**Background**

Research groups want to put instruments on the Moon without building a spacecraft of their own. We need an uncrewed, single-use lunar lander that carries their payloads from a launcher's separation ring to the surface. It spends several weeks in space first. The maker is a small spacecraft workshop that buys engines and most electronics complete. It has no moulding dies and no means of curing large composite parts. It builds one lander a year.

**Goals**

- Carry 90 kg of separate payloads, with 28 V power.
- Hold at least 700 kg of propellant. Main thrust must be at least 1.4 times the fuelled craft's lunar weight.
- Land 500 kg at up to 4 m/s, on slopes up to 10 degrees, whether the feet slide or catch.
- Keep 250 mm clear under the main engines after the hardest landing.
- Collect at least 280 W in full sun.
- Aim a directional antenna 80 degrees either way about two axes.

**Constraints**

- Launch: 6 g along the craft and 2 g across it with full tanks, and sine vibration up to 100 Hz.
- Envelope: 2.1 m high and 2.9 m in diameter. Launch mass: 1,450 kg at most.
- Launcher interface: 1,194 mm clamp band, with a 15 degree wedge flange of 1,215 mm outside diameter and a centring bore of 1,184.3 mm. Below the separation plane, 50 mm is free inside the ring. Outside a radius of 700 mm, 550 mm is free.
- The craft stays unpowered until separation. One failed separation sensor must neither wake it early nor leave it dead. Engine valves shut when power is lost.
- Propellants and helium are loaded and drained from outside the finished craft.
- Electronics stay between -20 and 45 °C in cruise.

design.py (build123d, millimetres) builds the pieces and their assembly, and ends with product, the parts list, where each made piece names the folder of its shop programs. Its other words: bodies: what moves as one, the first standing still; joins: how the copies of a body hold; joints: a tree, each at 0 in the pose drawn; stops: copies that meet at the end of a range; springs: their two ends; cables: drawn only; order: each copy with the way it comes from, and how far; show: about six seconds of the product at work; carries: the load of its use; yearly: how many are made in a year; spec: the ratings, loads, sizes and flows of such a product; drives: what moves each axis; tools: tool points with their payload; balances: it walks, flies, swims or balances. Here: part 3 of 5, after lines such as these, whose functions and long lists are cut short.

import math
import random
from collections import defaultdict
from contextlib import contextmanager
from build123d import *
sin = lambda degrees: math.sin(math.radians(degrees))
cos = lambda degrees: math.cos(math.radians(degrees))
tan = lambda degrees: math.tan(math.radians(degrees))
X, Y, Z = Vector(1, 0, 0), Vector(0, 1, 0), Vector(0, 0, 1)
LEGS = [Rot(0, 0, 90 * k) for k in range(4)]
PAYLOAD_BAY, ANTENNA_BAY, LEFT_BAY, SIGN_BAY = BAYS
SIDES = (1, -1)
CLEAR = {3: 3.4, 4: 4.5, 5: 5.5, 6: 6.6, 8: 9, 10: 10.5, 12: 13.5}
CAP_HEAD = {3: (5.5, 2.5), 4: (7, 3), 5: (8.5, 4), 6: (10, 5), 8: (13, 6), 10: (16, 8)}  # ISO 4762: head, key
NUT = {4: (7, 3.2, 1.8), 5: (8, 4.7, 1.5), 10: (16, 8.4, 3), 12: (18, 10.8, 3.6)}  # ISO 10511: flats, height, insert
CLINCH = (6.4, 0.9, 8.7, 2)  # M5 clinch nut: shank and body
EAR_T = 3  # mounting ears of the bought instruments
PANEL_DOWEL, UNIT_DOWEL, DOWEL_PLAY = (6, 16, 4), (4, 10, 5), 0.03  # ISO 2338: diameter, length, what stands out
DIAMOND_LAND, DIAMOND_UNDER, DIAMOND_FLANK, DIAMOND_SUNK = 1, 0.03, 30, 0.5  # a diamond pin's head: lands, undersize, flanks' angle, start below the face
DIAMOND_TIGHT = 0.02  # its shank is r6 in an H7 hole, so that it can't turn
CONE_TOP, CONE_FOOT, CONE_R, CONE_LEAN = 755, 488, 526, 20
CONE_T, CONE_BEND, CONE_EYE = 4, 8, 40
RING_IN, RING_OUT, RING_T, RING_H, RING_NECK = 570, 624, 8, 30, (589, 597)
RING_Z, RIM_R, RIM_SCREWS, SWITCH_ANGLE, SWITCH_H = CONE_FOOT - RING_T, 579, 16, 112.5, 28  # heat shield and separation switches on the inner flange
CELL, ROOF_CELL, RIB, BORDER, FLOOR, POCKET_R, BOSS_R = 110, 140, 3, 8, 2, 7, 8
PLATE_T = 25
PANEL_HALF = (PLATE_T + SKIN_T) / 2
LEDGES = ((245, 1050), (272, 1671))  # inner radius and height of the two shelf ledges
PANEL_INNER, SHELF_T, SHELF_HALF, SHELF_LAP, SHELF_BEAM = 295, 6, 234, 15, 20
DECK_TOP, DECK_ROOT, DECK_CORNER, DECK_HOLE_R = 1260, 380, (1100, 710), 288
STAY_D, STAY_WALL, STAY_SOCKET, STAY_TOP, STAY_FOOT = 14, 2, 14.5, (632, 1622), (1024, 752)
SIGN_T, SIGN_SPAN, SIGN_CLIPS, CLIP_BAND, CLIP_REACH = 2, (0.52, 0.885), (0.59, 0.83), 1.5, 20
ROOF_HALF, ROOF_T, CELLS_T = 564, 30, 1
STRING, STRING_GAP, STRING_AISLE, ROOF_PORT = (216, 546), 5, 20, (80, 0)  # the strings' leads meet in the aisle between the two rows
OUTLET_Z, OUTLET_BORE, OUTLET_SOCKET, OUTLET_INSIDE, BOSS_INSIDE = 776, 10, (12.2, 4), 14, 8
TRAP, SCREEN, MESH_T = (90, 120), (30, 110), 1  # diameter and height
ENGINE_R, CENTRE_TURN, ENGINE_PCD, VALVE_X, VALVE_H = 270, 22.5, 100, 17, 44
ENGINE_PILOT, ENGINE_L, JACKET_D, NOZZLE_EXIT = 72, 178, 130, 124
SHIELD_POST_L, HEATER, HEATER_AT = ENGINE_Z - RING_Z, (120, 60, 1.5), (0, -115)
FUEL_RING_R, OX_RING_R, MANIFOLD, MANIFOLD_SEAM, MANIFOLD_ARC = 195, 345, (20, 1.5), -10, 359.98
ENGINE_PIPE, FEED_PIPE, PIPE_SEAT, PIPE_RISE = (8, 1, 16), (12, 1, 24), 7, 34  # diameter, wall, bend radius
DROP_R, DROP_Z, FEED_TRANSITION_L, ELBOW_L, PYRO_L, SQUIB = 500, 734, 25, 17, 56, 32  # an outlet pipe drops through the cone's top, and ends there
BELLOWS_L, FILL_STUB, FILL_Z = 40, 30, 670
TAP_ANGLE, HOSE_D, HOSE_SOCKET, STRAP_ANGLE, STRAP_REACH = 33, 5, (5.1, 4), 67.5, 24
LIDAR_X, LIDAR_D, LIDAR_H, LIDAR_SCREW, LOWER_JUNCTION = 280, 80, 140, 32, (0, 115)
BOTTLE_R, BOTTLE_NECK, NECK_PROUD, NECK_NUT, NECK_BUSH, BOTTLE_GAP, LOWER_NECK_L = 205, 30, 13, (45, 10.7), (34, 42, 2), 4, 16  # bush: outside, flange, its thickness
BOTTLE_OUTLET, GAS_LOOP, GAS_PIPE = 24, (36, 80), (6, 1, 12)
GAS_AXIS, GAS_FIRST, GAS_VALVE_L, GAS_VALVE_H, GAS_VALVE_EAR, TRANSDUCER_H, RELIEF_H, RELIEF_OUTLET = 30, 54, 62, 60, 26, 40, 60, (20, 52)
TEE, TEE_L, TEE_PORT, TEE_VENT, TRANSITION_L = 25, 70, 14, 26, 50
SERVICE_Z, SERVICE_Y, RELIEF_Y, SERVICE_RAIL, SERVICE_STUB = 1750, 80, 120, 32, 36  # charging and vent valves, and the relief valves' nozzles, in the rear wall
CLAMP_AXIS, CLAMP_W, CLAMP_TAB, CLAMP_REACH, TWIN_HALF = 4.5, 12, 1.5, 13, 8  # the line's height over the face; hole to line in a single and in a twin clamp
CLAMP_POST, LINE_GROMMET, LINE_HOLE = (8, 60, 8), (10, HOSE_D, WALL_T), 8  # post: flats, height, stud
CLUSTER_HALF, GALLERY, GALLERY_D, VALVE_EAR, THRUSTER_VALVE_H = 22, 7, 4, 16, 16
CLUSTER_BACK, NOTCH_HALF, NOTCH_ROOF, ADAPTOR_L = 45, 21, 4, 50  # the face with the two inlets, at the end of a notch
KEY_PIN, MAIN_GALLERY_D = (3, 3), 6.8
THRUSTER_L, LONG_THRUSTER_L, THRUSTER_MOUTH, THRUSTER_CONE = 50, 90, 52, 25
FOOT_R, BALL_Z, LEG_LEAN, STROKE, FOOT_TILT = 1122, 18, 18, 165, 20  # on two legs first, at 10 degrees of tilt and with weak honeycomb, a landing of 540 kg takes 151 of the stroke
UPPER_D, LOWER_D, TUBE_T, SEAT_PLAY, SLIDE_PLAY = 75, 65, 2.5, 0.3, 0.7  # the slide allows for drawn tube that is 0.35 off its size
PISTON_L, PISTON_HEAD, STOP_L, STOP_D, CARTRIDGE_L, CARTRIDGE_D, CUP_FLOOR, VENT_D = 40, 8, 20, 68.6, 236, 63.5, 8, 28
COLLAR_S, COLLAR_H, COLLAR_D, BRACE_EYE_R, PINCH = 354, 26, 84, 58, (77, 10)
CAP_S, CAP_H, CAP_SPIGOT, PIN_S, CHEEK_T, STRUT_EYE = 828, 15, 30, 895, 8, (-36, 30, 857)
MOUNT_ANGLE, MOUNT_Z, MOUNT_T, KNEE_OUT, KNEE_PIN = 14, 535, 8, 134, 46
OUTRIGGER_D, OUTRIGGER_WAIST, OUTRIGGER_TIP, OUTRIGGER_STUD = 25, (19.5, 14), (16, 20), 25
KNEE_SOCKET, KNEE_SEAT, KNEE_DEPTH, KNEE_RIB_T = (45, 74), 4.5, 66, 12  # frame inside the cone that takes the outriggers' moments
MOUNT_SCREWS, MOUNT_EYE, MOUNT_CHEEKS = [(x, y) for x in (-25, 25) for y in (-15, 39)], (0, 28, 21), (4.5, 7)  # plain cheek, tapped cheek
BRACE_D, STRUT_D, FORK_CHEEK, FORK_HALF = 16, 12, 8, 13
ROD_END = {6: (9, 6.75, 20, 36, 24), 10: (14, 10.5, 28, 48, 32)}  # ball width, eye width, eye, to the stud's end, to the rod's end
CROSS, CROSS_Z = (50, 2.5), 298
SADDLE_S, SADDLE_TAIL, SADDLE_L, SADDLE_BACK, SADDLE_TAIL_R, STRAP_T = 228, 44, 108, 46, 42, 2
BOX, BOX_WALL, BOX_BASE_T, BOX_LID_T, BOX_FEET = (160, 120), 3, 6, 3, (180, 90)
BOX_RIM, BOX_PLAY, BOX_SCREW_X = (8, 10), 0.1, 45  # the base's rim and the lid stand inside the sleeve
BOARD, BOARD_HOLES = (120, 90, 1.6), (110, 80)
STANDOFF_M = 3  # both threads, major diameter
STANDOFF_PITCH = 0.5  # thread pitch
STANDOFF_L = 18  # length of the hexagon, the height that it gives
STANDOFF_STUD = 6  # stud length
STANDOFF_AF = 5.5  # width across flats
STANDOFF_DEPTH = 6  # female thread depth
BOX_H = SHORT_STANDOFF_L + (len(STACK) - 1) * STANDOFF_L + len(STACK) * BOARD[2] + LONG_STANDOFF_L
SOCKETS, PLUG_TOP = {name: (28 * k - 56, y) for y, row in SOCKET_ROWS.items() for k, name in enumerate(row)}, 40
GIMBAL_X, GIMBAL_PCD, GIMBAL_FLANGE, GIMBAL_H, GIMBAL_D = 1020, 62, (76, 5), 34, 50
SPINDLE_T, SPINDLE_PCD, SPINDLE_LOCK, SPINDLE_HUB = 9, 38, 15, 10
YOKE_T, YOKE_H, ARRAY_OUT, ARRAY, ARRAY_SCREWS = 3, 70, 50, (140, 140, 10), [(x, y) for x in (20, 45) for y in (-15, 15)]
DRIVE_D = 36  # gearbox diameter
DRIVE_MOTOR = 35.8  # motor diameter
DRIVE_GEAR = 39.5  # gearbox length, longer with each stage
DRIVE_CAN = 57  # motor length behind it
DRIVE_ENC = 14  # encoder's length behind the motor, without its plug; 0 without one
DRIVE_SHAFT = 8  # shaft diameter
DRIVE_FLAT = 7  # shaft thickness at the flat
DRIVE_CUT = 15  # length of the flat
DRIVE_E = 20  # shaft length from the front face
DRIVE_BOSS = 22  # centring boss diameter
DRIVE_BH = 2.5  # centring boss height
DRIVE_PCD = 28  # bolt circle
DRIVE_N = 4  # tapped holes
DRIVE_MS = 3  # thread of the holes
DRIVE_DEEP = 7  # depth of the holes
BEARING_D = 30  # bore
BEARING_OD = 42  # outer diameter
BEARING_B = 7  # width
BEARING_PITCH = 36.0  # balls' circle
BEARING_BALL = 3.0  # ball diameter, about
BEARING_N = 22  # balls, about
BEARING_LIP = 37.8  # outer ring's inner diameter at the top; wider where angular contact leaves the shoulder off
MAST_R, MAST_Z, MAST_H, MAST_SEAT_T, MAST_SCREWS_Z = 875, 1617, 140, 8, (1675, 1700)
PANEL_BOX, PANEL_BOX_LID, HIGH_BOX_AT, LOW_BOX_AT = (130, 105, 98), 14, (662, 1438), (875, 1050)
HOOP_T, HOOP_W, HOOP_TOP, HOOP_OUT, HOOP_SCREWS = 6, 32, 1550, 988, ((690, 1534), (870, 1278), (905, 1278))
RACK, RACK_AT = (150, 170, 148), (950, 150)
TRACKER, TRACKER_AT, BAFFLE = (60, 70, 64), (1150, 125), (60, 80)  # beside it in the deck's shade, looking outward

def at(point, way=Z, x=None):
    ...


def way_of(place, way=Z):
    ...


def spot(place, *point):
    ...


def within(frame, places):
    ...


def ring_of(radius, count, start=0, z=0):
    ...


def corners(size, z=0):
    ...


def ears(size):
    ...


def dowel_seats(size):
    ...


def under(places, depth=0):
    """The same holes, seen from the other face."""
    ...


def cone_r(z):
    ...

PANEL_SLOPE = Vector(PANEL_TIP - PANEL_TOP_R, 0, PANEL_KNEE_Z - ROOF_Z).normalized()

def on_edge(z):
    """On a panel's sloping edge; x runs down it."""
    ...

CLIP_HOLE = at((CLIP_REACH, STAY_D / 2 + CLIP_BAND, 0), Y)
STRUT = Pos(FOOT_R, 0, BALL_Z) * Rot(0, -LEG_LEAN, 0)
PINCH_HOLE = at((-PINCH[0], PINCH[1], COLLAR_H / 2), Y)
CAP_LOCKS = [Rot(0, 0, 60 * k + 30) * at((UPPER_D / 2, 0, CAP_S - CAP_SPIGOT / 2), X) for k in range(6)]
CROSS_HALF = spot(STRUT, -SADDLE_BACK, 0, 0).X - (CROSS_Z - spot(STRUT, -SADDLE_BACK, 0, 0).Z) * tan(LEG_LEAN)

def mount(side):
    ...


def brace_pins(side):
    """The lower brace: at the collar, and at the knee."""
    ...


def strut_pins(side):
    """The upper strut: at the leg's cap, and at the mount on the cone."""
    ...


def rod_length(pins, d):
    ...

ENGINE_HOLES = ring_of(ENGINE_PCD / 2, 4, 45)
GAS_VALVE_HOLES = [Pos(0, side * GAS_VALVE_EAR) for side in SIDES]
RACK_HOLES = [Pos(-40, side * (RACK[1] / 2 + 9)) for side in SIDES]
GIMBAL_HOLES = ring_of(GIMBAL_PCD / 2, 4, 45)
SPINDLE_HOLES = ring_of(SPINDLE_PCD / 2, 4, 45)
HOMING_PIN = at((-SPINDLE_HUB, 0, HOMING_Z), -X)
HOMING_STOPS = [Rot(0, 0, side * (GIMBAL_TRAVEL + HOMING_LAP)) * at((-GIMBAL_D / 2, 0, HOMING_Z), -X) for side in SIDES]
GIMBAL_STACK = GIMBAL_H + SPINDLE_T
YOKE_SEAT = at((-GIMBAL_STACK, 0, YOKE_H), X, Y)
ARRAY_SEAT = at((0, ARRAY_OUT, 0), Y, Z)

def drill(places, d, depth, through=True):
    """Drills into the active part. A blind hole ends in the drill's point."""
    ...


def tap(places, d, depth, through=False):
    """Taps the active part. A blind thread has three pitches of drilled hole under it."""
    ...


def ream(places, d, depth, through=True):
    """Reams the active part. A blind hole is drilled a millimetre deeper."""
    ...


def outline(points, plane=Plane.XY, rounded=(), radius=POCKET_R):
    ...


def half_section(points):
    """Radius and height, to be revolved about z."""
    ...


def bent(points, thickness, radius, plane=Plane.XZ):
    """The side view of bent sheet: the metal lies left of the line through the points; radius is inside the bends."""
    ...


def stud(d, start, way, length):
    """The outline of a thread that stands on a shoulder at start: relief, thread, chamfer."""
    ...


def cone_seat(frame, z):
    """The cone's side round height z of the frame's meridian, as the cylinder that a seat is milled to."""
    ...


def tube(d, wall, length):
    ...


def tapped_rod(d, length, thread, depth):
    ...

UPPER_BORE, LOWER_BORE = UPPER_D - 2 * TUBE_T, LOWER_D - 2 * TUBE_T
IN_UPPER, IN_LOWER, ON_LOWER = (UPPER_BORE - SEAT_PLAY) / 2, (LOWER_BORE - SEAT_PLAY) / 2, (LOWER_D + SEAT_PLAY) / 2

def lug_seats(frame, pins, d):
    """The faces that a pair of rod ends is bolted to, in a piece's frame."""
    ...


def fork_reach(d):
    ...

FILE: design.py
def level_way(place):
    way = way_of(place, X)
    return Vector(way.X, way.Y).normalized()


COLLAR = STRUT * Pos(0, 0, COLLAR_S)


def make_collar():
    """A slit ring with a fork for each brace."""
    pins, gap = within(COLLAR, [brace_pins(side)[0] for side in SIDES]), fork_reach(10)
    fork = lambda out, aside: tuple(level_way(pins[0]) * out + way_of(pins[0]) * aside)[:2]
    root, tip, ear = COLLAR_D / 2, BRACE_EYE_R + FORK_HALF, 7 - PINCH[0]
    side = [fork(root - 10, gap + FORK_CHEEK), fork(tip, gap + FORK_CHEEK), fork(tip, gap), fork(root, gap), fork(root, -gap), fork(tip, -gap),
            (ear, 2 * PINCH[1]), (ear, PINCH[1]), (-8 - PINCH[0], PINCH[1])]
    both = lambda points: points + [(x, -y) for x, y in points[::-1]]
    with BuildPart() as part:
        with BuildSketch() as plan:
            Circle(root)
            add(outline(both(side), rounded=both([side[3], side[4], side[7]]), radius=2.6))
            fillet([v for v in plan.vertices() if abs(math.hypot(v.X, v.Y) - root) < 0.01 and v.X < 0], 2.6)
            Circle(UPPER_D / 2 + 0.03, mode=Mode.SUBTRACT)
            with Locations((-PINCH[0], 0)):
                Rectangle(PINCH[0] + 10, 5.5, mode=Mode.SUBTRACT)
        extrude(amount=COLLAR_H)
        drill([pin * Pos(0, 0, gap + FORK_CHEEK) for pin in pins], 10.2, FORK_CHEEK)
        tap([pin * Pos(0, 0, -gap) for pin in pins], 10, 14)
        drill([PINCH_HOLE], CLEAR[5], PINCH[1] - 2)
        tap(under([PINCH_HOLE], 2 * PINCH[1]), 5, PINCH[1] - 2, through=True)
    return part.part


CAP = STRUT * Pos(0, 0, CAP_S)
CHEEK_IN = PANEL_HALF + 0.2
CAP_PIN = at((0, CHEEK_IN + CHEEK_T, PIN_S - CAP_S), Y)


def make_leg_cap():
    seats = lug_seats(CAP, strut_pins, 6)
    eye, way = seats[0].position, level_way(seats[0])
    heel = eye - way * ((eye.Y - CHEEK_IN - CHEEK_T) / way.Y)
    toe = eye + way * 10
    cheek = [(18, CHEEK_IN), (18, CHEEK_IN + CHEEK_T), (-18, CHEEK_IN + CHEEK_T), (-18, CHEEK_IN)]
    lug = [*cheek[:2], (heel.X, heel.Y), (toe.X, toe.Y), (toe.X - 4, CHEEK_IN)]
    with BuildPart() as part:
        with BuildSketch(Plane.XY.offset(CAP_H)):
            Circle(UPPER_D / 2)
        extrude(amount=-CAP_H)
        with BuildSketch():
            Circle(IN_UPPER)
            Circle(LOWER_BORE / 2 - 4, mode=Mode.SUBTRACT)
        extrude(amount=-CAP_SPIGOT)
        for side in SIDES:
            extrude(outline([(x, side * y) for x, y in lug], Plane.XY.offset(CAP_H), [(heel.X, side * heel.Y)], 11), eye.Z + 10 - CAP_H, dir=Z)
            extrude(outline([(x, side * y) for x, y in cheek], Plane.XY.offset(CAP_H)), PIN_S - CAP_S + 14 - CAP_H, dir=Z)
        tap(seats, 6, 14, through=True)
        tap([Pos(0, 0, -CAP_S) * p * Pos(0, 0, IN_UPPER - UPPER_D / 2) for p in CAP_LOCKS], 6, IN_UPPER - LOWER_BORE / 2 + 4, through=True)
        drill([CAP_PIN], CLEAR[10], CHEEK_T)
        drill(under([CAP_PIN], 2 * (CHEEK_IN + CHEEK_T)), CLEAR[10], CHEEK_T)
    return part.part


def cone_mount(side):
    pin = within(mount(side), [strut_pins(side)[1]])[0]
    cheeks = at((pin.position.X, pin.position.Y, MOUNT_T), Z, level_way(pin))
    gap, (plain, tapped), hand = fork_reach(6), MOUNT_CHEEKS, round(way_of(pin).dot(way_of(cheeks, Y)))
    with BuildPart() as part:
        with BuildSketch(Plane.XY.offset(-2)), Locations((0, 12)):
            RectangleRounded(62, 66, 6)
        extrude(amount=MOUNT_T + 2)
        add(cone_seat(Pos(), MOUNT_Z - 20), mode=Mode.SUBTRACT)
        for way, thick in ((hand, plain), (-hand, tapped)):
            with Locations(cheeks * Pos(0, way * (gap + thick / 2))):
                Box(18, thick, MOUNT_EYE[2] - MOUNT_T + 9, align=(Align.CENTER, Align.CENTER, Align.MIN))
        drill([Pos(*p, MOUNT_T) for p in MOUNT_SCREWS], CLEAR[5], MOUNT_T + 1)
        drill([Pos(0, 0, MOUNT_T)], OUTRIGGER_D + 0.5, MOUNT_T)
        drill([pin * Pos(0, 0, gap + plain)], 6.2, plain)
        tap([pin * Pos(0, 0, -gap)], 6, tapped, through=True)
    return part.part


def make_left_mount():
    return cone_mount(-1)


def make_right_mount():
    return cone_mount(1)


OUTRIGGER_ROOT = -KNEE_SEAT - KNEE_DEPTH
FORK_S, FORK_LOCK = KNEE_OUT - KNEE_PIN, OUTRIGGER_TIP[1] / 2


def make_outrigger():
    """z = 0 is the cone's outside."""
    shank, tip, end = OUTRIGGER_D / 2 - 0.05, OUTRIGGER_TIP[0] / 2 - 0.05, FORK_S + OUTRIGGER_TIP[1]
    with BuildPart() as part:
        revolve(half_section([(0, OUTRIGGER_ROOT - OUTRIGGER_STUD), *stud(12, OUTRIGGER_ROOT, -1, OUTRIGGER_STUD)[::-1], (shank - 0.5, OUTRIGGER_ROOT),
                              (shank, OUTRIGGER_ROOT + 0.5), (shank, MOUNT_T + 1), (OUTRIGGER_WAIST[0] / 2, OUTRIGGER_WAIST[1]),
                              (tip, FORK_S), (tip, end - 0.5), (tip - 0.5, end), (0, end)]), Axis.Z)
        drill([at((tip, 0, FORK_S + FORK_LOCK), X)], 5.2, 2 * tip)
    return part.part


def make_knee_socket():
    outside, long, bore = KNEE_SOCKET[0] / 2, KNEE_SOCKET[1], OUTRIGGER_D / 2
    with BuildPart() as part:
        revolve(half_section([(bore + 0.5, 0), (outside, 0), (outside, -long), (CLEAR[12] / 2, -long), (CLEAR[12] / 2, -KNEE_DEPTH), (bore, -KNEE_DEPTH), (bore, -0.5)]), Axis.Z)
    return part.part


KNEE_RIB = at((KNEE_RIB_T / 2, 0, 0), -X, Y)


def make_knee_rib():
    """From a socket up the cone's wall to its top: x runs up the slope, y inward."""
    low, wall = KNEE_SOCKET[0] / 2 + 0.1, CONE_T + 0.1
    top = lambda depth: ((CONE_TOP - wall - MOUNT_Z + depth * sin(CONE_LEAN)) / cos(CONE_LEAN), depth)
    with BuildPart() as part:
        extrude(outline([(low, wall), (top(wall)[0] - CONE_BEND, wall), top(wall + CONE_BEND), top(30), (low, KNEE_SEAT + KNEE_SOCKET[1])]), KNEE_RIB_T)
    return part.part


KNEE_RADIUS = cone_r(MOUNT_Z) / cos(CONE_LEAN)
KNEE_WEB = at(spot(mount(1), 0, 0, -KNEE_RADIUS), way_of(mount(-1)).cross(way_of(mount(1))), way_of(mount(1)) + way_of(mount(-1))) * Pos(0, 0, -KNEE_RIB_T / 2)


def make_knee_web():
    """Ties a leg's two sockets along the cone's wall, in the plane of their axes."""
    half = way_of(mount(1)).get_angle(way_of(mount(-1))) / 2
    apex, wall = (KNEE_SOCKET[0] / 2 + 0.1) / sin(half), KNEE_RADIUS - CONE_T - 0.1
    with BuildPart() as part:
        with BuildSketch():
            add(outline([(apex, 0), *[(apex + wall, side * wall * tan(half)) for side in SIDES]]))
            Circle(wall, mode=Mode.INTERSECT)
            Circle(KNEE_RADIUS - KNEE_SEAT - KNEE_SOCKET[1], mode=Mode.SUBTRACT)
        extrude(amount=KNEE_RIB_T)
    return part.part


def make_knee_fork():
    gap, root, top = fork_reach(10), KNEE_PIN - ROD_END[10][2] / 2 - 3, KNEE_PIN + FORK_HALF
    half = [(gap + FORK_CHEEK, 0), (gap + FORK_CHEEK, top), (gap, top), (gap, root)]
    with BuildPart() as part:
        extrude(outline(half + [(-x, z) for x, z in half[::-1]], Plane.XZ, [(gap, root), (-gap, root)], 3.5), FORK_HALF, both=True)
        drill(under([Pos()]), OUTRIGGER_TIP[0], OUTRIGGER_TIP[1] + 1, through=False)
        tap([at((gap + FORK_CHEEK, 0, FORK_LOCK), X)], 5, 2 * (gap + FORK_CHEEK), through=True)
        drill([at((gap + FORK_CHEEK, 0, KNEE_PIN), X)], 10.2, FORK_CHEEK)
        tap([at((-gap, 0, KNEE_PIN), X)], 10, FORK_CHEEK, through=True)
    return part.part


def make_brace():
    return tapped_rod(BRACE_D, rod_length(brace_pins(1), 10), 10, 22)


def make_strut():
    return tapped_rod(STRUT_D, rod_length(strut_pins(1), 6), 6, 18)


# ---------------------------------------------------------------- handling cross, taken off before flight


def cross_tube(start):
    """Square tube along x, mitred to the legs' lean."""
    size, wall = CROSS
    lean = size / 2 * tan(LEG_LEAN)
    first = lean if start == -CROSS_HALF else 0
    with BuildPart() as part:
        with BuildSketch(Plane.YZ):
            RectangleRounded(size, size, 2 * wall)
            RectangleRounded(size - 2 * wall, size - 2 * wall, wall, mode=Mode.SUBTRACT)
        extrude(amount=CROSS_HALF + size, both=True)
        extrude(outline([(start - 2 * first, -size), (CROSS_HALF + 2 * lean, -size), (CROSS_HALF - 2 * lean, size), (start + 2 * first, size)], Plane.XZ),
                size, both=True, mode=Mode.INTERSECT)
    return part.part


def make_cross_beam():
    return cross_tube(-CROSS_HALF)


def make_cross_arm():
    return cross_tube(CROSS[0] / 2)


def saddle_tail():
    with BuildSketch() as sketch:
        Circle(SADDLE_TAIL_R)
        with Locations((-SADDLE_BACK, 0)):
            Rectangle(SADDLE_BACK - 20, CROSS[0] + 8, align=(Align.MIN, Align.CENTER), mode=Mode.INTERSECT)
    return sketch.sketch


def make_saddle():
    with BuildPart() as part:
        with Locations((-SADDLE_BACK, 0, SADDLE_TAIL)):
            Box(SADDLE_BACK - 20, CROSS[0] + 8, SADDLE_L - SADDLE_TAIL, align=(Align.MIN, Align.CENTER, Align.MIN))
        extrude(saddle_tail(), SADDLE_TAIL)
        Cylinder(UPPER_D / 2 + 0.03, 3 * SADDLE_L, mode=Mode.SUBTRACT)
    return part.part


# ---------------------------------------------------------------- avionics


BOX_INSIDE = [size - 2 * (BOX_WALL + BOX_PLAY) for size in BOX]
BOX_SCREWS = [at((a * BOX_SCREW_X, b * BOX[1] / 2, BOX_RIM[1] / 2), b * Y) for a in SIDES for b in SIDES]


def make_box_base():
    with BuildPart() as part:
        with BuildSketch():
            RectangleRounded(BOX_FEET[0] + 20, BOX[1] + 4, 6)
        extrude(amount=BOX_BASE_T)
        with BuildSketch(Plane.XY.offset(BOX_BASE_T)):
            RectangleRounded(*BOX_INSIDE, BOX_WALL + 1)
            RectangleRounded(*[size - 2 * BOX_RIM[0] for size in BOX_INSIDE], POCKET_R + 2, mode=Mode.SUBTRACT)
        extrude(amount=BOX_RIM[1])
        drill(corners(BOX_FEET, BOX_BASE_T), CLEAR[5], BOX_BASE_T)
        tap(corners(BOARD_HOLES, BOX_BASE_T), 3, BOX_BASE_T, through=True)
        tap([Pos(0, 0, BOX_BASE_T) * p * Pos(0, 0, -BOX_WALL - BOX_PLAY) for p in BOX_SCREWS], 4, BOX_RIM[0], through=True)
    return part.part


def make_box_sleeve():
    with BuildPart() as part:
        with BuildSketch():
            RectangleRounded(*BOX, 2 * BOX_WALL)
            RectangleRounded(BOX[0] - 2 * BOX_WALL, BOX[1] - 2 * BOX_WALL, BOX_WALL, mode=Mode.SUBTRACT)
        extrude(amount=BOX_H + BOX_LID_T)
        drill(BOX_SCREWS, CLEAR[4], BOX_WALL)
    return part.part


def make_box_lid():
    with BuildPart() as part:
        with BuildSketch():
            RectangleRounded(*[size - 2 * BOX_PLAY for size in BOX_INSIDE], BOX_WALL + 1)
        extrude(amount=BOX_LID_T)
        drill(corners(BOARD_HOLES, BOX_LID_T), CLEAR[3], BOX_LID_T)
        tap([Pos(*p, BOX_LID_T) for p in SOCKETS.values()], 16, BOX_LID_T, through=True)
    return part.part


def make_valve_board():
    with BuildPart() as part:
        with BuildSketch():
            Rectangle(*BOARD[:2])
            with Locations(corners(BOARD_HOLES)):
                Circle(1.6, mode=Mode.SUBTRACT)
        extrude(amount=BOARD[2])
    return part.part


def make_power_board():
    return make_valve_board()


def make_load_board():
    return make_valve_board()


def make_pyro_board():
    return make_valve_board()


# ---------------------------------------------------------------- antennas and payload fittings


def make_gimbal_housing():
    seat, wide = (BEARING_OD + 0.03) / 2, BEARING_B  # room for retaining compound
    with BuildPart() as part:
        revolve(half_section([(DRIVE_BOSS / 2 + 0.05, 0), (GIMBAL_FLANGE[0] / 2, 0), (GIMBAL_FLANGE[0] / 2, GIMBAL_FLANGE[1]), (GIMBAL_D / 2, GIMBAL_FLANGE[1]),
                              (GIMBAL_D / 2, GIMBAL_H - 0.5), (GIMBAL_D / 2 - 0.5, GIMBAL_H), (seat + 0.5, GIMBAL_H), (seat, GIMBAL_H - 0.5), (seat, GIMBAL_H - wide),
                              (seat - 1.5, GIMBAL_H - wide), (seat - 1.5, GIMBAL_FLANGE[1]), (DRIVE_BOSS / 2 + 0.05, GIMBAL_FLANGE[1])]), Axis.Z)
        drill([h * Pos(0, 0, GIMBAL_FLANGE[1]) for h in GIMBAL_HOLES], CLEAR[5], GIMBAL_FLANGE[1])
        drill(under(ring_of(DRIVE_PCD / 2, 4, 45)), CLEAR[3], GIMBAL_FLANGE[1])
        drill([at((GIMBAL_D / 2, 0, SPINDLE_LOCK), X)], 6, 6)
        tap(HOMING_STOPS, 5, 6, through=True)
    return part.part


def make_gimbal_spindle():
    journal, low = (BEARING_D + 0.015) / 2, GIMBAL_H - BEARING_B  # k6
    with BuildPart() as part:
        revolve(half_section([(DRIVE_SHAFT / 2 + 0.01, 9), (SPINDLE_HUB - 0.5, 9), (SPINDLE_HUB, 9.5), (SPINDLE_HUB, low - 1), (journal - 0.5, low - 1), (journal, low - 0.5),
                              (journal, GIMBAL_H), (journal + 1.5, GIMBAL_H), (journal + 1.5, GIMBAL_H + 1), (GIMBAL_D / 2, GIMBAL_H + 1),
                              (GIMBAL_D / 2, GIMBAL_STACK), (DRIVE_SHAFT / 2 + 0.01, GIMBAL_STACK)]), Axis.Z)
        tap([h * Pos(0, 0, GIMBAL_STACK) for h in SPINDLE_HOLES], 4, SPINDLE_T - 1, through=True)
        tap([at((SPINDLE_HUB, 0, SPINDLE_LOCK), X)], 4, SPINDLE_HUB - DRIVE_SHAFT / 2, through=True)
        ream([HOMING_PIN], UNIT_DOWEL[0], SPINDLE_HUB - DRIVE_SHAFT / 2)
    return part.part


def make_yoke():
    half = GIMBAL_FLANGE[0] / 2
    with BuildPart() as part:
        extrude(bent([(-GIMBAL_STACK - YOKE_T, YOKE_H + half + 2), (-GIMBAL_STACK - YOKE_T, 0), (GIMBAL_D / 2, 0)], YOKE_T, 4), half - 4, both=True)
        with BuildSketch(Plane.YZ), Locations((0, YOKE_H - half)):
            SlotCenterToCenter(2 * half + 9, 2 * half - 8, rotation=90)
        extrude(amount=GIMBAL_STACK + 10, both=True, mode=Mode.INTERSECT)
        with Locations(YOKE_SEAT):
            Cylinder(DRIVE_D / 2 + 1, 4 * YOKE_T, mode=Mode.SUBTRACT)
        drill([h * Pos(0, 0, YOKE_T) for h in SPINDLE_HOLES], CLEAR[4], YOKE_T)
        drill([YOKE_SEAT * h for h in GIMBAL_HOLES], CLEAR[5], YOKE_T)
    return part.part


def make_array_bracket():
    with BuildPart() as part:
        extrude(bent([(-GIMBAL_D / 2, 0), (ARRAY_OUT, 0), (ARRAY_OUT, 55)], YOKE_T, 4, Plane.YZ), GIMBAL_D / 2, both=True)
        drill([h * Pos(0, 0, YOKE_T) for h in SPINDLE_HOLES], CLEAR[4], YOKE_T)
        drill([ARRAY_SEAT * Pos(*p) for p in ARRAY_SCREWS], CLEAR[4], YOKE_T)
    return part.part


MAST_SEAT = on_edge(MAST_Z)
MAST_HOLES = within(MAST_SEAT, [on_edge(z) * Pos(0, 0, MAST_SEAT_T) for z in MAST_SCREWS_Z])
MAST = Pos(MAST_R, 0, MAST_Z)


def make_mast_arm():
    start = MAST_HOLES[1].position.X - 9
    corner = lambda r, z: (spot(MAST_SEAT.inverse(), r, 0, z).X, spot(MAST_SEAT.inverse(), r, 0, z).Z)
    knee = (MAST_SEAT_T * PANEL_SLOPE.X / -PANEL_SLOPE.Z, MAST_SEAT_T)
    side = [(start, 0), (45, 0), corner(MAST_R - 20, MAST_Z - 6), corner(MAST_R + 25, MAST_Z - 6), corner(MAST_R + 25, MAST_Z), knee, (start, MAST_SEAT_T)]
    with BuildPart() as part:
        extrude(outline(side, Plane.XZ, [side[2], knee]), PANEL_HALF, both=True)
        drill(MAST_HOLES, CLEAR[5], MAST_SEAT_T)
        drill(within(MAST_SEAT, [MAST]), CLEAR[5], 6)
    return part.part


def make_mast_cover():
    """Covers the seat of the second mast."""
    with BuildPart() as part:
        with Locations(((MAST_HOLES[0].position.X + MAST_HOLES[1].position.X) / 2, 0, MAST_SEAT_T / 2)):
            Box(50, 25, MAST_SEAT_T)
        drill(MAST_HOLES, CLEAR[5], MAST_SEAT_T)
    return part.part


def make_guard_hoop():
    foot, cut = DECK_TOP + 2, 54
    inner = cut - HOOP_W * tan(22.5)
    points = [(HOOP_SCREWS[0][0] - 14, HOOP_TOP), (HOOP_OUT - cut, HOOP_TOP), (HOOP_OUT, HOOP_TOP - cut), (HOOP_OUT, foot), (HOOP_SCREWS[1][0] - 14, foot),
              (HOOP_SCREWS[1][0] - 14, foot + HOOP_W), (HOOP_OUT - HOOP_W, foot + HOOP_W), (HOOP_OUT - HOOP_W, HOOP_TOP - HOOP_W - inner),
              (HOOP_OUT - HOOP_W - inner, HOOP_TOP - HOOP_W), (HOOP_SCREWS[0][0] - 14, HOOP_TOP - HOOP_W)]
    with BuildPart() as part:
        extrude(outline(points, rounded=points, radius=3), HOOP_T)
        drill([Pos(*p, HOOP_T) for p in HOOP_SCREWS], CLEAR[5], HOOP_T)
    return part.part


def make_capsule_rack():
    long, wide, high = RACK
    with BuildPart() as part:
        with Locations([(0, 0, EAR_T / 2 + k * (high - EAR_T) / 4) for k in range(5)]):
            Box(long, wide, EAR_T)
        with BuildSketch():
            with GridLocations((long - 14) / 5, (wide - 14) / 6, 6, 7):
                Rectangle(10, 10)
            Rectangle(long - 30, wide - 30, mode=Mode.SUBTRACT)
        extrude(amount=high)
        with BuildSketch(), Locations((RACK_HOLES[0].position.X, 0)):
            SlotOverall(wide + 36, 18, rotation=90)
        extrude(amount=EAR_T)
        drill([h * Pos(0, 0, EAR_T) for h in RACK_HOLES], CLEAR[5], EAR_T)
    return part.part


# ---------------------------------------------------------------- bought parts


def hexagon(flats, low, high):
    with BuildSketch(Plane.XY.offset(low)) as sketch:
        RegularPolygon(flats / 2, 6, major_radius=False)
    return Solid.extrude(sketch.sketch.face(), (0, 0, high - low))


def turned(points, *cuts):
    with BuildPart() as part:
        revolve(half_section(points), Axis.Z)
        for cut in cuts:
            add(cut, mode=Mode.SUBTRACT)
    return part.part


def shank(d, length):
    return [(0, -length), (0.38 * d, -length), (d / 2, 0.12 * d - length)]


def make_screw(d, length):
    head, key = CAP_HEAD[d]
    return turned([*shank(d, length), (d / 2, 0), (head / 2, 0), (head / 2, 0.9 * d), (head / 2 - 0.08 * d, d), (0, d)], hexagon(key, 0.45 * d, d))


def make_button_screw(d, length):
    return turned([*shank(d, length), (d / 2, 0), (0.95 * d, 0), (0.95 * d, 0.1 * d), (0.75 * d, 0.36 * d), (0.4 * d, 0.55 * d), (0, 0.55 * d)], hexagon(0.62 * d, 0.2 * d, d))


def make_flat_screw(d, length):
    return turned([*shank(d, length), (d / 2, -0.62 * d), (1.12 * d, 0), (0, 0)], hexagon(0.62 * d, -0.44 * d, 0))


def make_set_screw(d, length):
    return turned([*shank(d, length), (d / 2, 0), (0, 0)], hexagon(d / 2, -d / 2, 0))


def make_lock_nut(d):
    flats, high, insert = NUT[d]
    with BuildPart() as part:
        add(hexagon(flats, 0, high + insert))
        revolve(half_section([(d / 2, 0), (flats / 2, 0), (0.6 * flats, 0.07 * flats), (0.6 * flats, high - 0.07 * flats), (flats / 2 - 0.1 * insert, high),
                              (0.42 * flats, high + insert), (d / 2, high + insert)]), Axis.Z, mode=Mode.INTERSECT)
    return part.part


def make_clinch_nut():
    shank, deep, body, high = CLINCH
    return turned([(2.5, -deep), (shank / 2, -deep), (shank / 2, 0), (body / 2, 0), (body / 2, high), (2.5, high)])


def make_dowel(d, length):
    return turned([(0, 0), (0.4 * d, 0), (d / 2, 0.1 * d), (d / 2, length - 0.1 * d), (0.4 * d, length), (0, length)])


def make_diamond_pin(d, length, out):
    """A press-in pin whose head is ground back to two lands, which face along y; it gives way along x."""
    grip, radius, half, neck = (d + DIAMOND_TIGHT) / 2, (d - DIAMOND_UNDER) / 2, DIAMOND_LAND / 2, length - out - DIAMOND_SUNK
    waist = half + math.sqrt(radius**2 - half**2) * tan(DIAMOND_FLANK)
    tip = waist / tan(DIAMOND_FLANK)
    with BuildPart() as part:
        revolve(half_section([(0, 0), (0.4 * d, 0), (grip, 0.1 * d), (grip, neck), (radius, neck), (radius, length - 0.1 * d), (0.4 * d, length), (0, length)]), Axis.Z)
        with BuildSketch(Plane.XY.offset(neck)):
            Circle(d)
            Polygon((waist, 0), (0, tip), (-waist, 0), (0, -tip), align=None, mode=Mode.SUBTRACT)
        extrude(amount=length - neck, mode=Mode.SUBTRACT)
    return part.part


SQUEEZED = 0.8  # a face seal's groove, as a share of its cord


def seal_groove(bore, cord):
    """In the shoulder of a bought fitting, from the thread outward."""
    inner, outer = bore / 2 - 0.15 * cord, bore / 2 + 1.1 * cord
    return [(inner, 0), (inner, SQUEEZED * cord), (outer, SQUEEZED * cord), (outer, 0)]


def make_o_ring(bore, cord):
    with BuildPart() as part:
        Torus((bore + cord) / 2, cord / 2)
    return part.part


def make_grommet(hole, bore, panel, lip=2):
    with BuildPart() as part:
        for z, lap in ((lip / 2, 2.5), (-panel - lip / 2, 0.5)):  # the flange, and the bead that snaps behind the panel
            with Locations((0, 0, z)):
                Cylinder(hole / 2 + lap, lip)
        fillet(part.edges(), 0.4 * lip)
        with Locations((0, 0, -panel / 2)):
            Cylinder(hole / 2, panel)
            Cylinder(bore / 2, panel + 2 * lip, mode=Mode.SUBTRACT)
    return part.part


def make_rod_end(d):
    """The bolt runs along z, the stud along x, with its jam nut against the rod."""
    ball, wide, eye, end, rod = ROD_END[d]
    with BuildPart() as part:
        Cylinder(eye / 2, wide)
        fillet(part.edges().filter_by(GeomType.CIRCLE), 0.15 * wide)
        Cylinder(0.66 * d, ball)
        with Locations(at((0, 0, 0), X)):
            add(turned([(0, eye / 2 - 2), (0.5 * wide - 0.2, eye / 2 - 2), (d / 2, eye / 2 + 1), (d / 2, end - 1), (d / 2 - 0.7, end), (0, end)]))
            add(hexagon(CAP_HEAD[d][0], rod - d / 2, rod))
        Cylinder(d / 2, ball, mode=Mode.SUBTRACT)
    return part.part


def make_cartridge():
    return tube(CARTRIDGE_D, 5, CARTRIDGE_L)

def make_cross_strap():
    lip = SADDLE_TAIL_R * cos(math.degrees(math.asin((CROSS[0] / 2 + 4) / SADDLE_TAIL_R)))
    swing = math.degrees(math.atan2(CROSS[0] / 2 + 4, -lip) - math.acos(UPPER_D / 2 / SADDLE_TAIL_R))
    corner, touch = (-lip, CROSS[0] / 2 + 4), (UPPER_D / 2 * cos(swing), UPPER_D / 2 * sin(swing))
    with BuildLine() as line:
        ThreePointArc(touch, (UPPER_D / 2, 0), (touch[0], -touch[1]))
        Line(touch, corner)
        ThreePointArc(corner, (-SADDLE_TAIL_R, 0), (corner[0], -corner[1]))
        Line((corner[0], -corner[1]), (touch[0], -touch[1]))
    with BuildPart() as part:
        extrude(Face(line.wire().offset_2d(STRAP_T)) - Face(line.wire()), SADDLE_TAIL - 4, dir=Z)
    return part.part


def make_sign_clip():
    with BuildPart() as part:
        with BuildSketch():
            Circle(STAY_D / 2 + CLIP_BAND)
            with Locations((0, STAY_D / 2 - CLIP_BAND)):
                Rectangle(CLIP_REACH + 6, 2 * CLIP_BAND, align=Align.MIN)
            Circle(STAY_D / 2, mode=Mode.SUBTRACT)
        extrude(amount=6, both=True)
        drill([CLIP_HOLE], CLEAR[4], 2 * CLIP_BAND)
    return part.part


def make_pipe_strap():
    radius = MANIFOLD[0] / 2
    with BuildPart() as part:
        extrude(bent([(-STRAP_REACH - 6, 0), (-radius - 1.8, 0), (-radius - 1.8, 2 * radius), (radius + 0.3, 2 * radius), (radius + 0.3, radius - 2)], 1.5, 2), 6, both=True)
        drill([Pos(-STRAP_REACH, 0, 1.5)], CLEAR[5], 1.5)
    return part.part


def make_line_clamp():
    with BuildPart() as part:
        with BuildSketch(Plane.XZ):
            with Locations((-CLAMP_W / 2, 0)):
                Rectangle(CLAMP_REACH + CLAMP_W / 2, CLAMP_TAB, align=Align.MIN)
            with Locations((CLAMP_REACH, CLAMP_AXIS)):
                Circle(CLAMP_AXIS)
                Circle(HOSE_D / 2, mode=Mode.SUBTRACT)
        extrude(amount=CLAMP_W / 2, both=True)
        drill([Pos(0, 0, CLAMP_TAB)], CLEAR[5], CLAMP_TAB)
    return part.part


def make_twin_clamp():
    with BuildPart() as part:
        with BuildSketch(Plane.XZ), Locations((0, CLAMP_AXIS)):
            SlotCenterToCenter(2 * TWIN_HALF, 2 * CLAMP_AXIS)
            with GridLocations(2 * TWIN_HALF, 0, 2, 1):
                Circle(HOSE_D / 2, mode=Mode.SUBTRACT)
        extrude(amount=CLAMP_W / 2, both=True)
        drill([Pos(0, 0, 2 * CLAMP_AXIS)], CLEAR[5], 2 * CLAMP_AXIS)
    return part.part


def make_clamp_post():
    flats, high, long = CLAMP_POST
    with BuildPart() as part:
        add(hexagon(flats, 0, high))
        revolve(half_section([*shank(5, long), (2.5, 0), (0, 0)]), Axis.Z)
        with Locations((0, 0, high)):
            Hole(2.5, 10)
    return part.part


def make_mesh_cup(d, high):
    return turned([(d / 2 - MESH_T, 0), (d / 2, 0), (d / 2, high), (0, high), (0, high - MESH_T), (d / 2 - MESH_T, high - MESH_T)])


def make_feed_transition():
    return tube(*FEED_PIPE[:2], FEED_TRANSITION_L)


def make_feed_elbow():
    with BuildPart() as part:
        Box(*[FEED_PIPE[0] + 4] * 3)
        for way in (Z, -X):
            add(at((0, 0, 0), way) * Solid.make_cylinder(FEED_PIPE[0] / 2, ELBOW_L))
        drill([at(way * ELBOW_L, way) for way in (Z, -X)], OUTLET_BORE, ELBOW_L + 3, through=False)
    return part.part


def make_main_engine():
    """From the top: two valves, pilot, flange, thermal stand-off, the chamber in its insulating jacket, and the bell below the heat shield."""
    pilot, flange, jacket, mouth, skirt = ENGINE_PILOT / 2 - 0.15, ENGINE_PCD / 2 + 9, JACKET_D / 2, NOZZLE_EXIT / 2, -SHIELD_POST_L - 3
    with BuildPart() as part:
        with BuildSketch(Plane.XZ):
            with BuildLine():
                Polyline((12.5, 30 + skirt), (0, 30 + skirt), (0, 4), (pilot - 1, 4), (pilot, 3), (pilot, 0), (flange, 0), (flange, -8), (30, -8), (30, -20),
                         (jacket - 10, -20), (jacket, -30), (jacket, skirt), (44, skirt))
                RadiusArc((44, skirt), (mouth, -ENGINE_L), 200)
                Line((mouth, -ENGINE_L), (mouth - 1.5, -ENGINE_L))
                RadiusArc((mouth - 1.5, -ENGINE_L), (12.5, 30 + skirt), -200)
            make_face()
        revolve(axis=Axis.Z)
        with Locations([(side * VALVE_X, 0) for side in SIDES]):
            add(turned([(0, 4), (15, 4), (15, VALVE_H - 12), (13, VALVE_H - 10), (4, VALVE_H - 10), (4, VALVE_H), (3, VALVE_H), (3, VALVE_H - 12), (0, VALVE_H - 12)]))
        drill(ENGINE_HOLES, 6, 8)
    return part.part


def make_feed_bellows():  # lets the feed valve follow its tank; its braid holds the pressure's thrust and isn't drawn
    cuff, bore = FEED_PIPE[0] / 2, FEED_PIPE[0] / 2 - FEED_PIPE[1]
    folds = [(r, z + dz) for z in range(10, BELLOWS_L - 10, 4) for r, dz in ((cuff, 0.5), (9, 1), (9, 3), (cuff, 3.5))]
    return turned([(bore, 0), (cuff, 0), *folds, (cuff, BELLOWS_L), (bore, BELLOWS_L)])


def make_line_adaptor():
    with BuildPart() as part:
        revolve(half_section([(2, -7), (4, -7), (4, 1), (HOSE_D / 2, 1), (HOSE_D / 2, ADAPTOR_L), (2, ADAPTOR_L)]), Axis.Z)
        add(hexagon(13, 0, 7))
        revolve(half_section(seal_groove(9, 1.5)), Axis.Z, mode=Mode.SUBTRACT)
        drill([Pos(0, 0, 7)], 4, 7)
    return part.part


def make_transition_tube():
    return tube(HOSE_D, 0.5, TRANSITION_L)


def make_service_valve(line=HOSE_D):
    with BuildPart() as part:
        revolve(half_section([(2, -SERVICE_STUB), (line / 2, -SERVICE_STUB), (line / 2, -22), (6.5, -22), (6.5, -10), (8, -10), (8, 6), (7, 6), (7, 23), (6, 24),
                              (0, 24), (0, -22), (2, -22)]), Axis.Z)
        add(hexagon(22, 0, 6))
    return part.part


def make_relief_nozzle():  # blows off both ways, without thrust
    with BuildPart() as part:
        add(make_service_valve())
        drill([at((0, 0, -22), -Z)], 4, 40, through=False)
        drill([at((0, 7, 16), Y)], 4, 14)
    return part.part


def make_separation_switch():
    with BuildPart() as part:
        revolve(half_section([(0, -RING_H - 5), (1.5, -RING_H - 5), (2.5, -RING_H - 4), (2.5, -7), (5, -7), (5, 0), (7, 0), (7, SWITCH_H), (0, SWITCH_H)]), Axis.Z)
        add(hexagon(15, 0, 6))
    return part.part


def make_heater():
    with BuildPart() as part:
        with BuildSketch():
            RectangleRounded(*HEATER[:2], 5)
        extrude(amount=HEATER[2])
        Cylinder(8, 8, align=(Align.CENTER, Align.CENTER, Align.MIN))  # thermostat
    return part.part


def make_feed_valve():
    with BuildPart() as part:
        revolve(half_section([(5, 0), (6, 0), (6, -10), (12, -10), (12, 10 - PYRO_L), (6, 10 - PYRO_L), (6, -PYRO_L), (5, -PYRO_L)]), Axis.Z)
        with Locations(at((-11, 0, -PYRO_L / 2), -X)):
            Cylinder(HOSE_D / 2, FILL_STUB - 11, align=(Align.CENTER, Align.CENTER, Align.MIN))  # for the fill and drain line
        with Locations(at((11, 0, -PYRO_L / 2), X)):
            Cylinder(7, SQUIB - 11, align=(Align.CENTER, Align.CENTER, Align.MIN))
    return part.part


def make_thruster(length):
    """From the foot: valve, injector on its thermal stand-off, chamber and nozzle."""
    mouth, cone, valve = THRUSTER_MOUTH / 2, length - THRUSTER_CONE, THRUSTER_VALVE_H
    inlets = [Pos(side * GALLERY, side * GALLERY) for side in SIDES]
    with BuildPart() as part:
        revolve(half_section([(0, 0), (14, 0), (14, EAR_T - 0.5), (12, EAR_T - 0.5), (12, valve), (9, valve), (9, valve + 2), (11, valve + 2), (11, cone),
                              (mouth, length - 2), (mouth, length), (mouth - 1.5, length), (3, cone + 3), (0, cone + 3)]), Axis.Z)
        with BuildSketch():
            SlotOverall(2 * VALVE_EAR + 8, 10)
        extrude(amount=EAR_T)
        drill([Pos(side * VALVE_EAR, 0, EAR_T) for side in SIDES], CLEAR[3], EAR_T)
        with Locations((GALLERY, -GALLERY)):
            Cylinder(KEY_PIN[0] / 2, KEY_PIN[1], align=(Align.CENTER, Align.CENTER, Align.MAX))
        with Locations(inlets):
            Cylinder(3.1, 2 * SQUEEZED, mode=Mode.SUBTRACT)
            Cylinder(1, 10, mode=Mode.SUBTRACT)
    return part.part


BOTTLE_Z = LEDGES[0][1] + SHELF_T + NECK_BUSH[2] + BOTTLE_GAP
BOTTLE_H, NECK_L = LEDGES[1][1] - BOTTLE_Z, PLATE_T + NECK_PROUD


def make_helium_bottle():
    with BuildPart() as part:
        with BuildSketch(Plane.XZ):
            with Locations((0, BOTTLE_H / 2)):
                SlotOverall(BOTTLE_H - 24, 2 * BOTTLE_R, rotation=90)
                Rectangle(BOTTLE_NECK + 20, BOTTLE_H)
            with Locations((0, -LOWER_NECK_L)):
                Rectangle(BOTTLE_NECK, LOWER_NECK_L + BOTTLE_H + NECK_L, align=(Align.CENTER, Align.MIN))
            split(bisect_by=Plane.YZ)
        revolve(axis=Axis.Z)
        with Locations((0, 0, BOTTLE_H + NECK_L)):
            Hole(6, 14)
    return part.part


def make_neck_nut():
    d, high = NECK_NUT
    return turned([(BOTTLE_NECK / 2, 0), (d / 2, 0), (d / 2, 0.7 * high), (d / 2 - 3, high), (BOTTLE_NECK / 2, high)],
                  *[leg * Pos(d / 2, 0) * Box(4, 5, 2 * high, mode=Mode.PRIVATE) for leg in LEGS])


def make_neck_bush():
    (d, flange, thick), bore = NECK_BUSH, BOTTLE_NECK / 2 + 0.05
    return turned([(bore, -SHELF_T - 1), (d / 2, -SHELF_T - 1), (d / 2, 0), (flange / 2, 0), (flange / 2, thick), (bore + 1, thick), (bore, thick - 1)])


CHARGING_STUB = ANTENNA_BAY * at((SERVICE_STUB, 0, GAS_AXIS), X)


def make_bottle_valve():
    axis, top = GAS_AXIS - NECK_PROUD, GAS_VALVE_H - NECK_PROUD
    with BuildPart() as part:
        revolve(half_section([(0, -12), (6, -12), (6, 0), *seal_groove(14, 2), (18, 0), (18, top - 16), (7, top - 16), (7, top), (0, top)]), Axis.Z)
        with Locations((0, 0, axis)):
            Cylinder(3, 2 * BOTTLE_OUTLET, rotation=(90, 0, 0))
            Cylinder(2, 2 * BOTTLE_OUTLET, rotation=(90, 0, 0), mode=Mode.SUBTRACT)
        with Locations(Pos(0, 0, -NECK_PROUD) * CHARGING_STUB):
            Cylinder(GAS_PIPE[0] / 2, SERVICE_STUB - 17, align=(Align.CENTER, Align.CENTER, Align.MAX))
        drill([at((0, 0, -12), -Z)], 4, axis + 12)
    return part.part


def make_gas_valve():
    with BuildPart() as part:
        with BuildSketch():
            SlotOverall(2 * GAS_VALVE_EAR + 14, 24, rotation=90)
        extrude(amount=EAR_T)
        Cylinder(18, GAS_VALVE_H, align=(Align.CENTER, Align.CENTER, Align.MIN))
        with Locations((0, 0, GAS_AXIS)):
            Cylinder(3, GAS_VALVE_L, rotation=(0, 90, 0))
            Cylinder(2, GAS_VALVE_L, rotation=(0, 90, 0), mode=Mode.SUBTRACT)
        drill([h * Pos(0, 0, EAR_T) for h in GAS_VALVE_HOLES], CLEAR[5], EAR_T)
    return part.part


def screw_in_fitting(d, length):
    """M10 nose, face seal and hexagon."""
    with BuildPart() as part:
        revolve(half_section([(0, -7), (5, -7), (5, 0), (d / 2, 0), (d / 2, length), (0, length)]), Axis.Z)
        add(hexagon(19, 0, 8))
        revolve(half_section(seal_groove(11, 1.5)), Axis.Z, mode=Mode.SUBTRACT)
    return part.part


def make_transducer():
    return screw_in_fitting(18, TRANSDUCER_H)


RELIEF_STUB = at((-RELIEF_OUTLET[0], 0, RELIEF_OUTLET[1]), -X)


def make_relief_valve():
    with BuildPart() as part:
        add(screw_in_fitting(19, RELIEF_H))
        with Locations(RELIEF_STUB):
            Cylinder(HOSE_D / 2, RELIEF_OUTLET[0] - 8, align=(Align.CENTER, Align.CENTER, Align.MAX))
        drill([RELIEF_STUB], 4, RELIEF_OUTLET[0], through=False)
    return part.part


def make_case(size, seats=None, window=None, dowelled=False):
    """A boxed unit on its mounting ears; window: the place and diameter of a lens."""
    seats = seats or ears(size)
    with BuildPart() as part:
        with BuildSketch():
            RectangleRounded(*size[:2], 3)
        extrude(amount=size[2])
        with BuildSketch(), Locations(seats):
            RectangleRounded(20, 16, 3)
        extrude(amount=EAR_T)
        drill([s * Pos(0, 0, EAR_T) for s in seats], CLEAR[5], EAR_T)
        if window:
            with Locations(window[0]):
                Cylinder(window[1] / 2, 6, mode=Mode.SUBTRACT)
        if dowelled:
            drill(under(dowel_seats(size)), UNIT_DOWEL[0] + DOWEL_PLAY, UNIT_DOWEL[2])
    return part.part


def make_panel_payload():
    long, wide, high = PANEL_BOX
    with BuildPart() as part:
        add(make_case(PANEL_BOX))
        with BuildSketch(Plane.XY.offset(high - PANEL_BOX_LID)):
            Rectangle(long + 2, wide + 2)
            RectangleRounded(long - 2, wide - 2, 2, mode=Mode.SUBTRACT)
        extrude(amount=1, mode=Mode.SUBTRACT)  # the lid's seam
        with Locations(corners((long - 16, wide - 16), high)):
            Cylinder(4, 6, mode=Mode.SUBTRACT)
            add(Pos(0, 0, -3) * make_button_screw(3, 6))
    return part.part


def make_star_tracker():
    mouth, long = BAFFLE[0] / 2, BAFFLE[1]
    with BuildPart() as part:
        add(make_case(TRACKER, dowelled=True))
        with Locations(at((0, TRACKER[1] / 2, TRACKER[2] / 2), Y)):
            add(turned([(14, 0), (17, 0), (mouth, long), (mouth - 1.5, long)]))
    return part.part


def make_lidar():
    return turned([(0, 0), (LIDAR_D / 2, 0), (LIDAR_D / 2, -LIDAR_H), (34, -LIDAR_H), (34, 4 - LIDAR_H), (0, 4 - LIDAR_H)],
                  *[Pos(0, side * LIDAR_SCREW) * Cylinder(2.5, 20) for side in SIDES])


def make_mast():
    return turned([(2.5, 0), (19, 0), (19, 4), (12, MAST_H - 4), (9, MAST_H), (0, MAST_H), (0, 12), (2.5, 12)])


ARRAY_MIDDLE = sum(x for x, _ in ARRAY_SCREWS) / len(ARRAY_SCREWS)


def make_antenna_array():
    with BuildPart() as part:
        with BuildSketch(), Locations((ARRAY_MIDDLE, 0)):
            RectangleRounded(*ARRAY[:2], 10)
        extrude(amount=ARRAY[2])
        with Locations(ARRAY_SCREWS):
            Cylinder(2, 16, mode=Mode.SUBTRACT)
    return part.part


def make_solar_string():
    with BuildPart() as part:
        Box(*STRING, CELLS_T, align=(Align.CENTER, Align.CENTER, Align.MIN))
    return part.part


def make_computer():
    with BuildPart() as part:
        add(make_valve_board())
        with Locations((0, 0, BOARD[2]), (-34, 10, BOARD[2]), (34, 10, BOARD[2])):
            Box(26, 26, 3, align=(Align.CENTER, Align.CENTER, Align.MIN))
    return part.part


def make_standoff(length=STANDOFF_L, depth=STANDOFF_DEPTH):
    up, down = (Align.CENTER, Align.CENTER, Align.MIN), (Align.CENTER, Align.CENTER, Align.MAX)
    with BuildPart() as standoff:
        Cylinder(0.59 * STANDOFF_AF, length, align=up)
        chamfer(standoff.edges().filter_by(GeomType.CIRCLE), 0.08 * STANDOFF_AF)  # turned ends, which cut the hexagon's corners
        with BuildSketch():
            RegularPolygon(STANDOFF_AF / 2, 6, major_radius=False, rotation=30)
        extrude(amount=length, mode=Mode.INTERSECT)
        with Locations((0, 0, length)):
            Cylinder(STANDOFF_M / 2, depth, align=down, mode=Mode.SUBTRACT)  # female thread, at its major diameter
        Cylinder(STANDOFF_M / 2 - 0.65 * STANDOFF_PITCH, 1.5 * STANDOFF_PITCH, align=down)  # undercut
        with Locations((0, 0, -1.5 * STANDOFF_PITCH)):
            Cylinder(STANDOFF_M / 2, STANDOFF_STUD - 1.5 * STANDOFF_PITCH, align=down)  # stud
        chamfer(standoff.edges().group_by(Axis.Z)[0], 0.6 * STANDOFF_PITCH)
    return standoff.part


def make_socket():
    return turned([(0, -7.5), (8, -7.5), (8, -2.5), (9.5, -2.5), (9.5, 0), (8, 0), (8, 11.5), (6.6, 11.5), (6.6, 1), (0, 1)])


def make_plug():
    return turned([(0, 1), (6.45, 1), (6.45, 11.5), (8, 11.5), (8, 4.5), (9.5, 4.5), (9.5, 15), (8.5, 15), (8.5, PLUG_TOP - 10), (5.5, PLUG_TOP), (0, PLUG_TOP)])


DRIVE_HOLES = ring_of(DRIVE_PCD / 2, DRIVE_N, 45)


def make_drive_gearbox():
    with BuildPart() as box:
        with Locations((0, 0, -DRIVE_GEAR / 2)):
            Cylinder(DRIVE_D / 2, DRIVE_GEAR)
        chamfer(box.edges(), 0.4)
        with BuildSketch(Plane.XY.offset(-DRIVE_DEEP - 1), Plane.XY.offset(2 - DRIVE_GEAR)):
            Circle(DRIVE_D / 2)
            Circle(DRIVE_D / 2 - 0.4, mode=Mode.SUBTRACT)
        extrude(amount=0.5, mode=Mode.SUBTRACT)  # joints of front cover, ring gear and motor flange
        with Locations((0, 0, DRIVE_BH / 2)):
            Cylinder(DRIVE_BOSS / 2, DRIVE_BH)
        with PolarLocations(DRIVE_PCD / 2, DRIVE_N, 45):
            Cylinder(DRIVE_MS / 2, 2 * DRIVE_DEEP, mode=Mode.SUBTRACT)
        Cylinder(DRIVE_SHAFT / 2 + 0.1, 2 * DRIVE_DEEP, mode=Mode.SUBTRACT)
    return box.part


def make_drive_motor():
    end = -DRIVE_GEAR - DRIVE_CAN
    with BuildPart() as motor:
        with Locations((0, 0, end + DRIVE_CAN / 2)):
            Cylinder(DRIVE_MOTOR / 2, DRIVE_CAN)
        fillet(motor.edges().group_by(Axis.Z)[0], DRIVE_MOTOR * 0.03)
        with Locations((0, 0, end + DRIVE_CAN * 0.45)):
            Cylinder(DRIVE_MOTOR / 2 + 0.08, DRIVE_CAN * 0.6)  # flux ring rolled round the can
        if DRIVE_ENC:
            with Locations((0, 0, end - DRIVE_ENC / 2)):
                Cylinder(DRIVE_MOTOR * 0.45, DRIVE_ENC)  # encoder under its cap
            with Locations((0, -DRIVE_MOTOR * 0.2, end - DRIVE_ENC - 2)):
                Box(15, 5, 5)  # six-way plug
            with Locations((0, -DRIVE_MOTOR * 0.2, end - DRIVE_ENC - 3)):
                Box(13, 3.6, 4, mode=Mode.SUBTRACT)
        else:
            with Locations((0, 0, end - 1)):
                Cylinder(DRIVE_MOTOR * 0.16, 2)  # rear bearing
            with Locations((DRIVE_MOTOR * 0.33, 0, end - 2.5), (-DRIVE_MOTOR * 0.33, 0, end - 2.5)):
                Box(0.5, DRIVE_MOTOR * 0.09, 7)  # terminals
    return motor.part


def make_drive_shaft():
    with BuildPart() as shaft:
        with Locations((0, 0, (DRIVE_E - DRIVE_DEEP) / 2)):
            Cylinder(DRIVE_SHAFT / 2, DRIVE_E + DRIVE_DEEP)
        chamfer(shaft.edges().group_by(Axis.Z)[-1], 0.4)
        with Locations((DRIVE_FLAT, 0, DRIVE_E - DRIVE_CUT / 2)):
            Box(DRIVE_SHAFT, DRIVE_SHAFT, DRIVE_CUT, mode=Mode.SUBTRACT)  # the flat
    return shaft.part


def bearing_helper(bore, outer, lip):  # a ring with the balls' groove; lip is the diameter next to the balls at the top
    with BuildPart() as ring:
        with BuildSketch(Plane.XZ):
            with Locations(((bore + outer) / 4, BEARING_B / 2)):
                Rectangle((outer - bore) / 2, BEARING_B)
            chamfer(vertices(), BEARING_B * 0.04)
            with Locations((BEARING_PITCH / 2, BEARING_B / 2)):
                Circle(BEARING_BALL * 0.52, mode=Mode.SUBTRACT)
                Rectangle(lip - BEARING_PITCH, BEARING_B / 2, align=(Align.CENTER, Align.MIN), mode=Mode.SUBTRACT)
        revolve(axis=Axis.Z)
    return ring.part


def make_bearing_outer_ring():
    return bearing_helper(BEARING_PITCH + BEARING_BALL * 0.6, BEARING_OD, BEARING_LIP)


def make_bearing_inner_ring():
    return bearing_helper(BEARING_D, BEARING_PITCH - BEARING_BALL * 0.6, BEARING_PITCH + BEARING_BALL * 0.6)


def make_bearing_balls():
    with BuildPart() as balls:
        with BuildSketch(Plane.XZ):  # the cage, open towards the bottom
            with Locations((BEARING_PITCH / 2, BEARING_B / 2 + BEARING_BALL * 0.2)):
                Rectangle(BEARING_BALL * 0.35, BEARING_BALL * 0.8)
        revolve(axis=Axis.Z)
        with Locations((0, 0, BEARING_B / 2)):
            with PolarLocations(BEARING_PITCH / 2, BEARING_N):
                Sphere(BEARING_BALL / 2)
    return balls.part


# ---------------------------------------------------------------- putting it together

places, bodies, joins, order = defaultdict(list), defaultdict(list), [], []
benches = [order]
numbers = lambda vector: [round(v, 4) + 0.0 for v in vector]


def copy(kind, place, body=None):
    places[kind].append(place)
    name = f"{kind}-{len(places[kind])}"
    if body:
        bodies[body].append(name)
    return name


def step(names, way, travel, **how):
    benches[-1].append({"put": names, "from": numbers(Vector(way).normalized()), "travel": travel, **how} if benches[-1] else {"put": names})


def put(kind, place, travel=60, way=None, body=None, to=(), by="weld", **how):
    """One copy, brought in along its own z unless a way is given, and joined to others."""
    name = copy(kind, place, body)
    step([name], way_of(place) if way is None else way, travel, **how)
    joins.extend([name, other, by] for other in to)
    return name


def put_all(kind, seats, travel, body=None):
    """Small parts, each along its own z."""
    ways = defaultdict(list)
    for seat in seats:
        ways[tuple(numbers(way_of(seat)))].append(copy(kind, seat, body))
    for way, names in ways.items():
        step(names, way, travel)


def screw(d, length, seats, lift=0, body=None, kind="Screw", travel=0):
    put_all(f"{kind} M{d}x{length}", [seat * Pos(0, 0, lift) for seat in seats], travel or length + 5, body)


def thread_in(kind, place, *moves, body=None):
    """One copy that comes round a corner; the moves lead from its place outward."""
    benches[-1].append({"put": [copy(kind, place, body)], "path": [numbers(move) for move in moves]})


def moved(frame, seats):
    return [frame * seat for seat in seats]


@contextmanager
def bench(name, way, travel, lift=0):
    """What is put within is built aside, and then brought in as one; with a lift, it comes in so much higher and is set down."""
    name = f"{name} {sum(1 for group in groups if group.startswith(name)) + 1}"
    groups.append(name)
    benches.append([])
    yield
    built = benches.pop()
    benches[-1].append({"group": name, "steps": built})
    way = Vector(way).normalized()
    benches[-1].append({"put": ["@" + name], **({"path": [numbers(Z * lift), numbers(way * travel)]} if lift else {"from": numbers(way), "travel": travel})})


groups, homing = [], []


def seal(bore, cord, face, travel=20):
    """An O-ring on a face, under the fitting that squeezes it."""
    put(f"O-ring {bore}x{cord}", face * Pos(0, 0, SQUEEZED * cord / 2), travel)


def dowel(size, seat, piece, kind="Dowel"):
    """A pin that is pressed into a piece and stands out of its face."""
    d, length, out = size
    put(f"{kind} {d}x{length}", seat * Pos(0, 0, out - length), 20, to=[piece], by="press")


def pin_pair(size, seats, piece):
    """A round dowel places a part, and a diamond pin clocks it: its lands stand square to the line between the two, so that their distance may scatter."""
    for seat, kind in zip(seats, ("Diamond pin", "Dowel")):
        dowel(size, seat, piece, kind)


def clamp(kind, seats, length, travel=20):
    """Clamps round the lines, each under an M5 screw."""
    put_all(kind, seats, travel)
    screw(5, length, seats, CLAMP_TAB if kind == "Line clamp" else 2 * CLAMP_AXIS)


def on_posts(seats):
    return [seat * Pos(0, 0, CLAMP_POST[1]) for seat in seats]
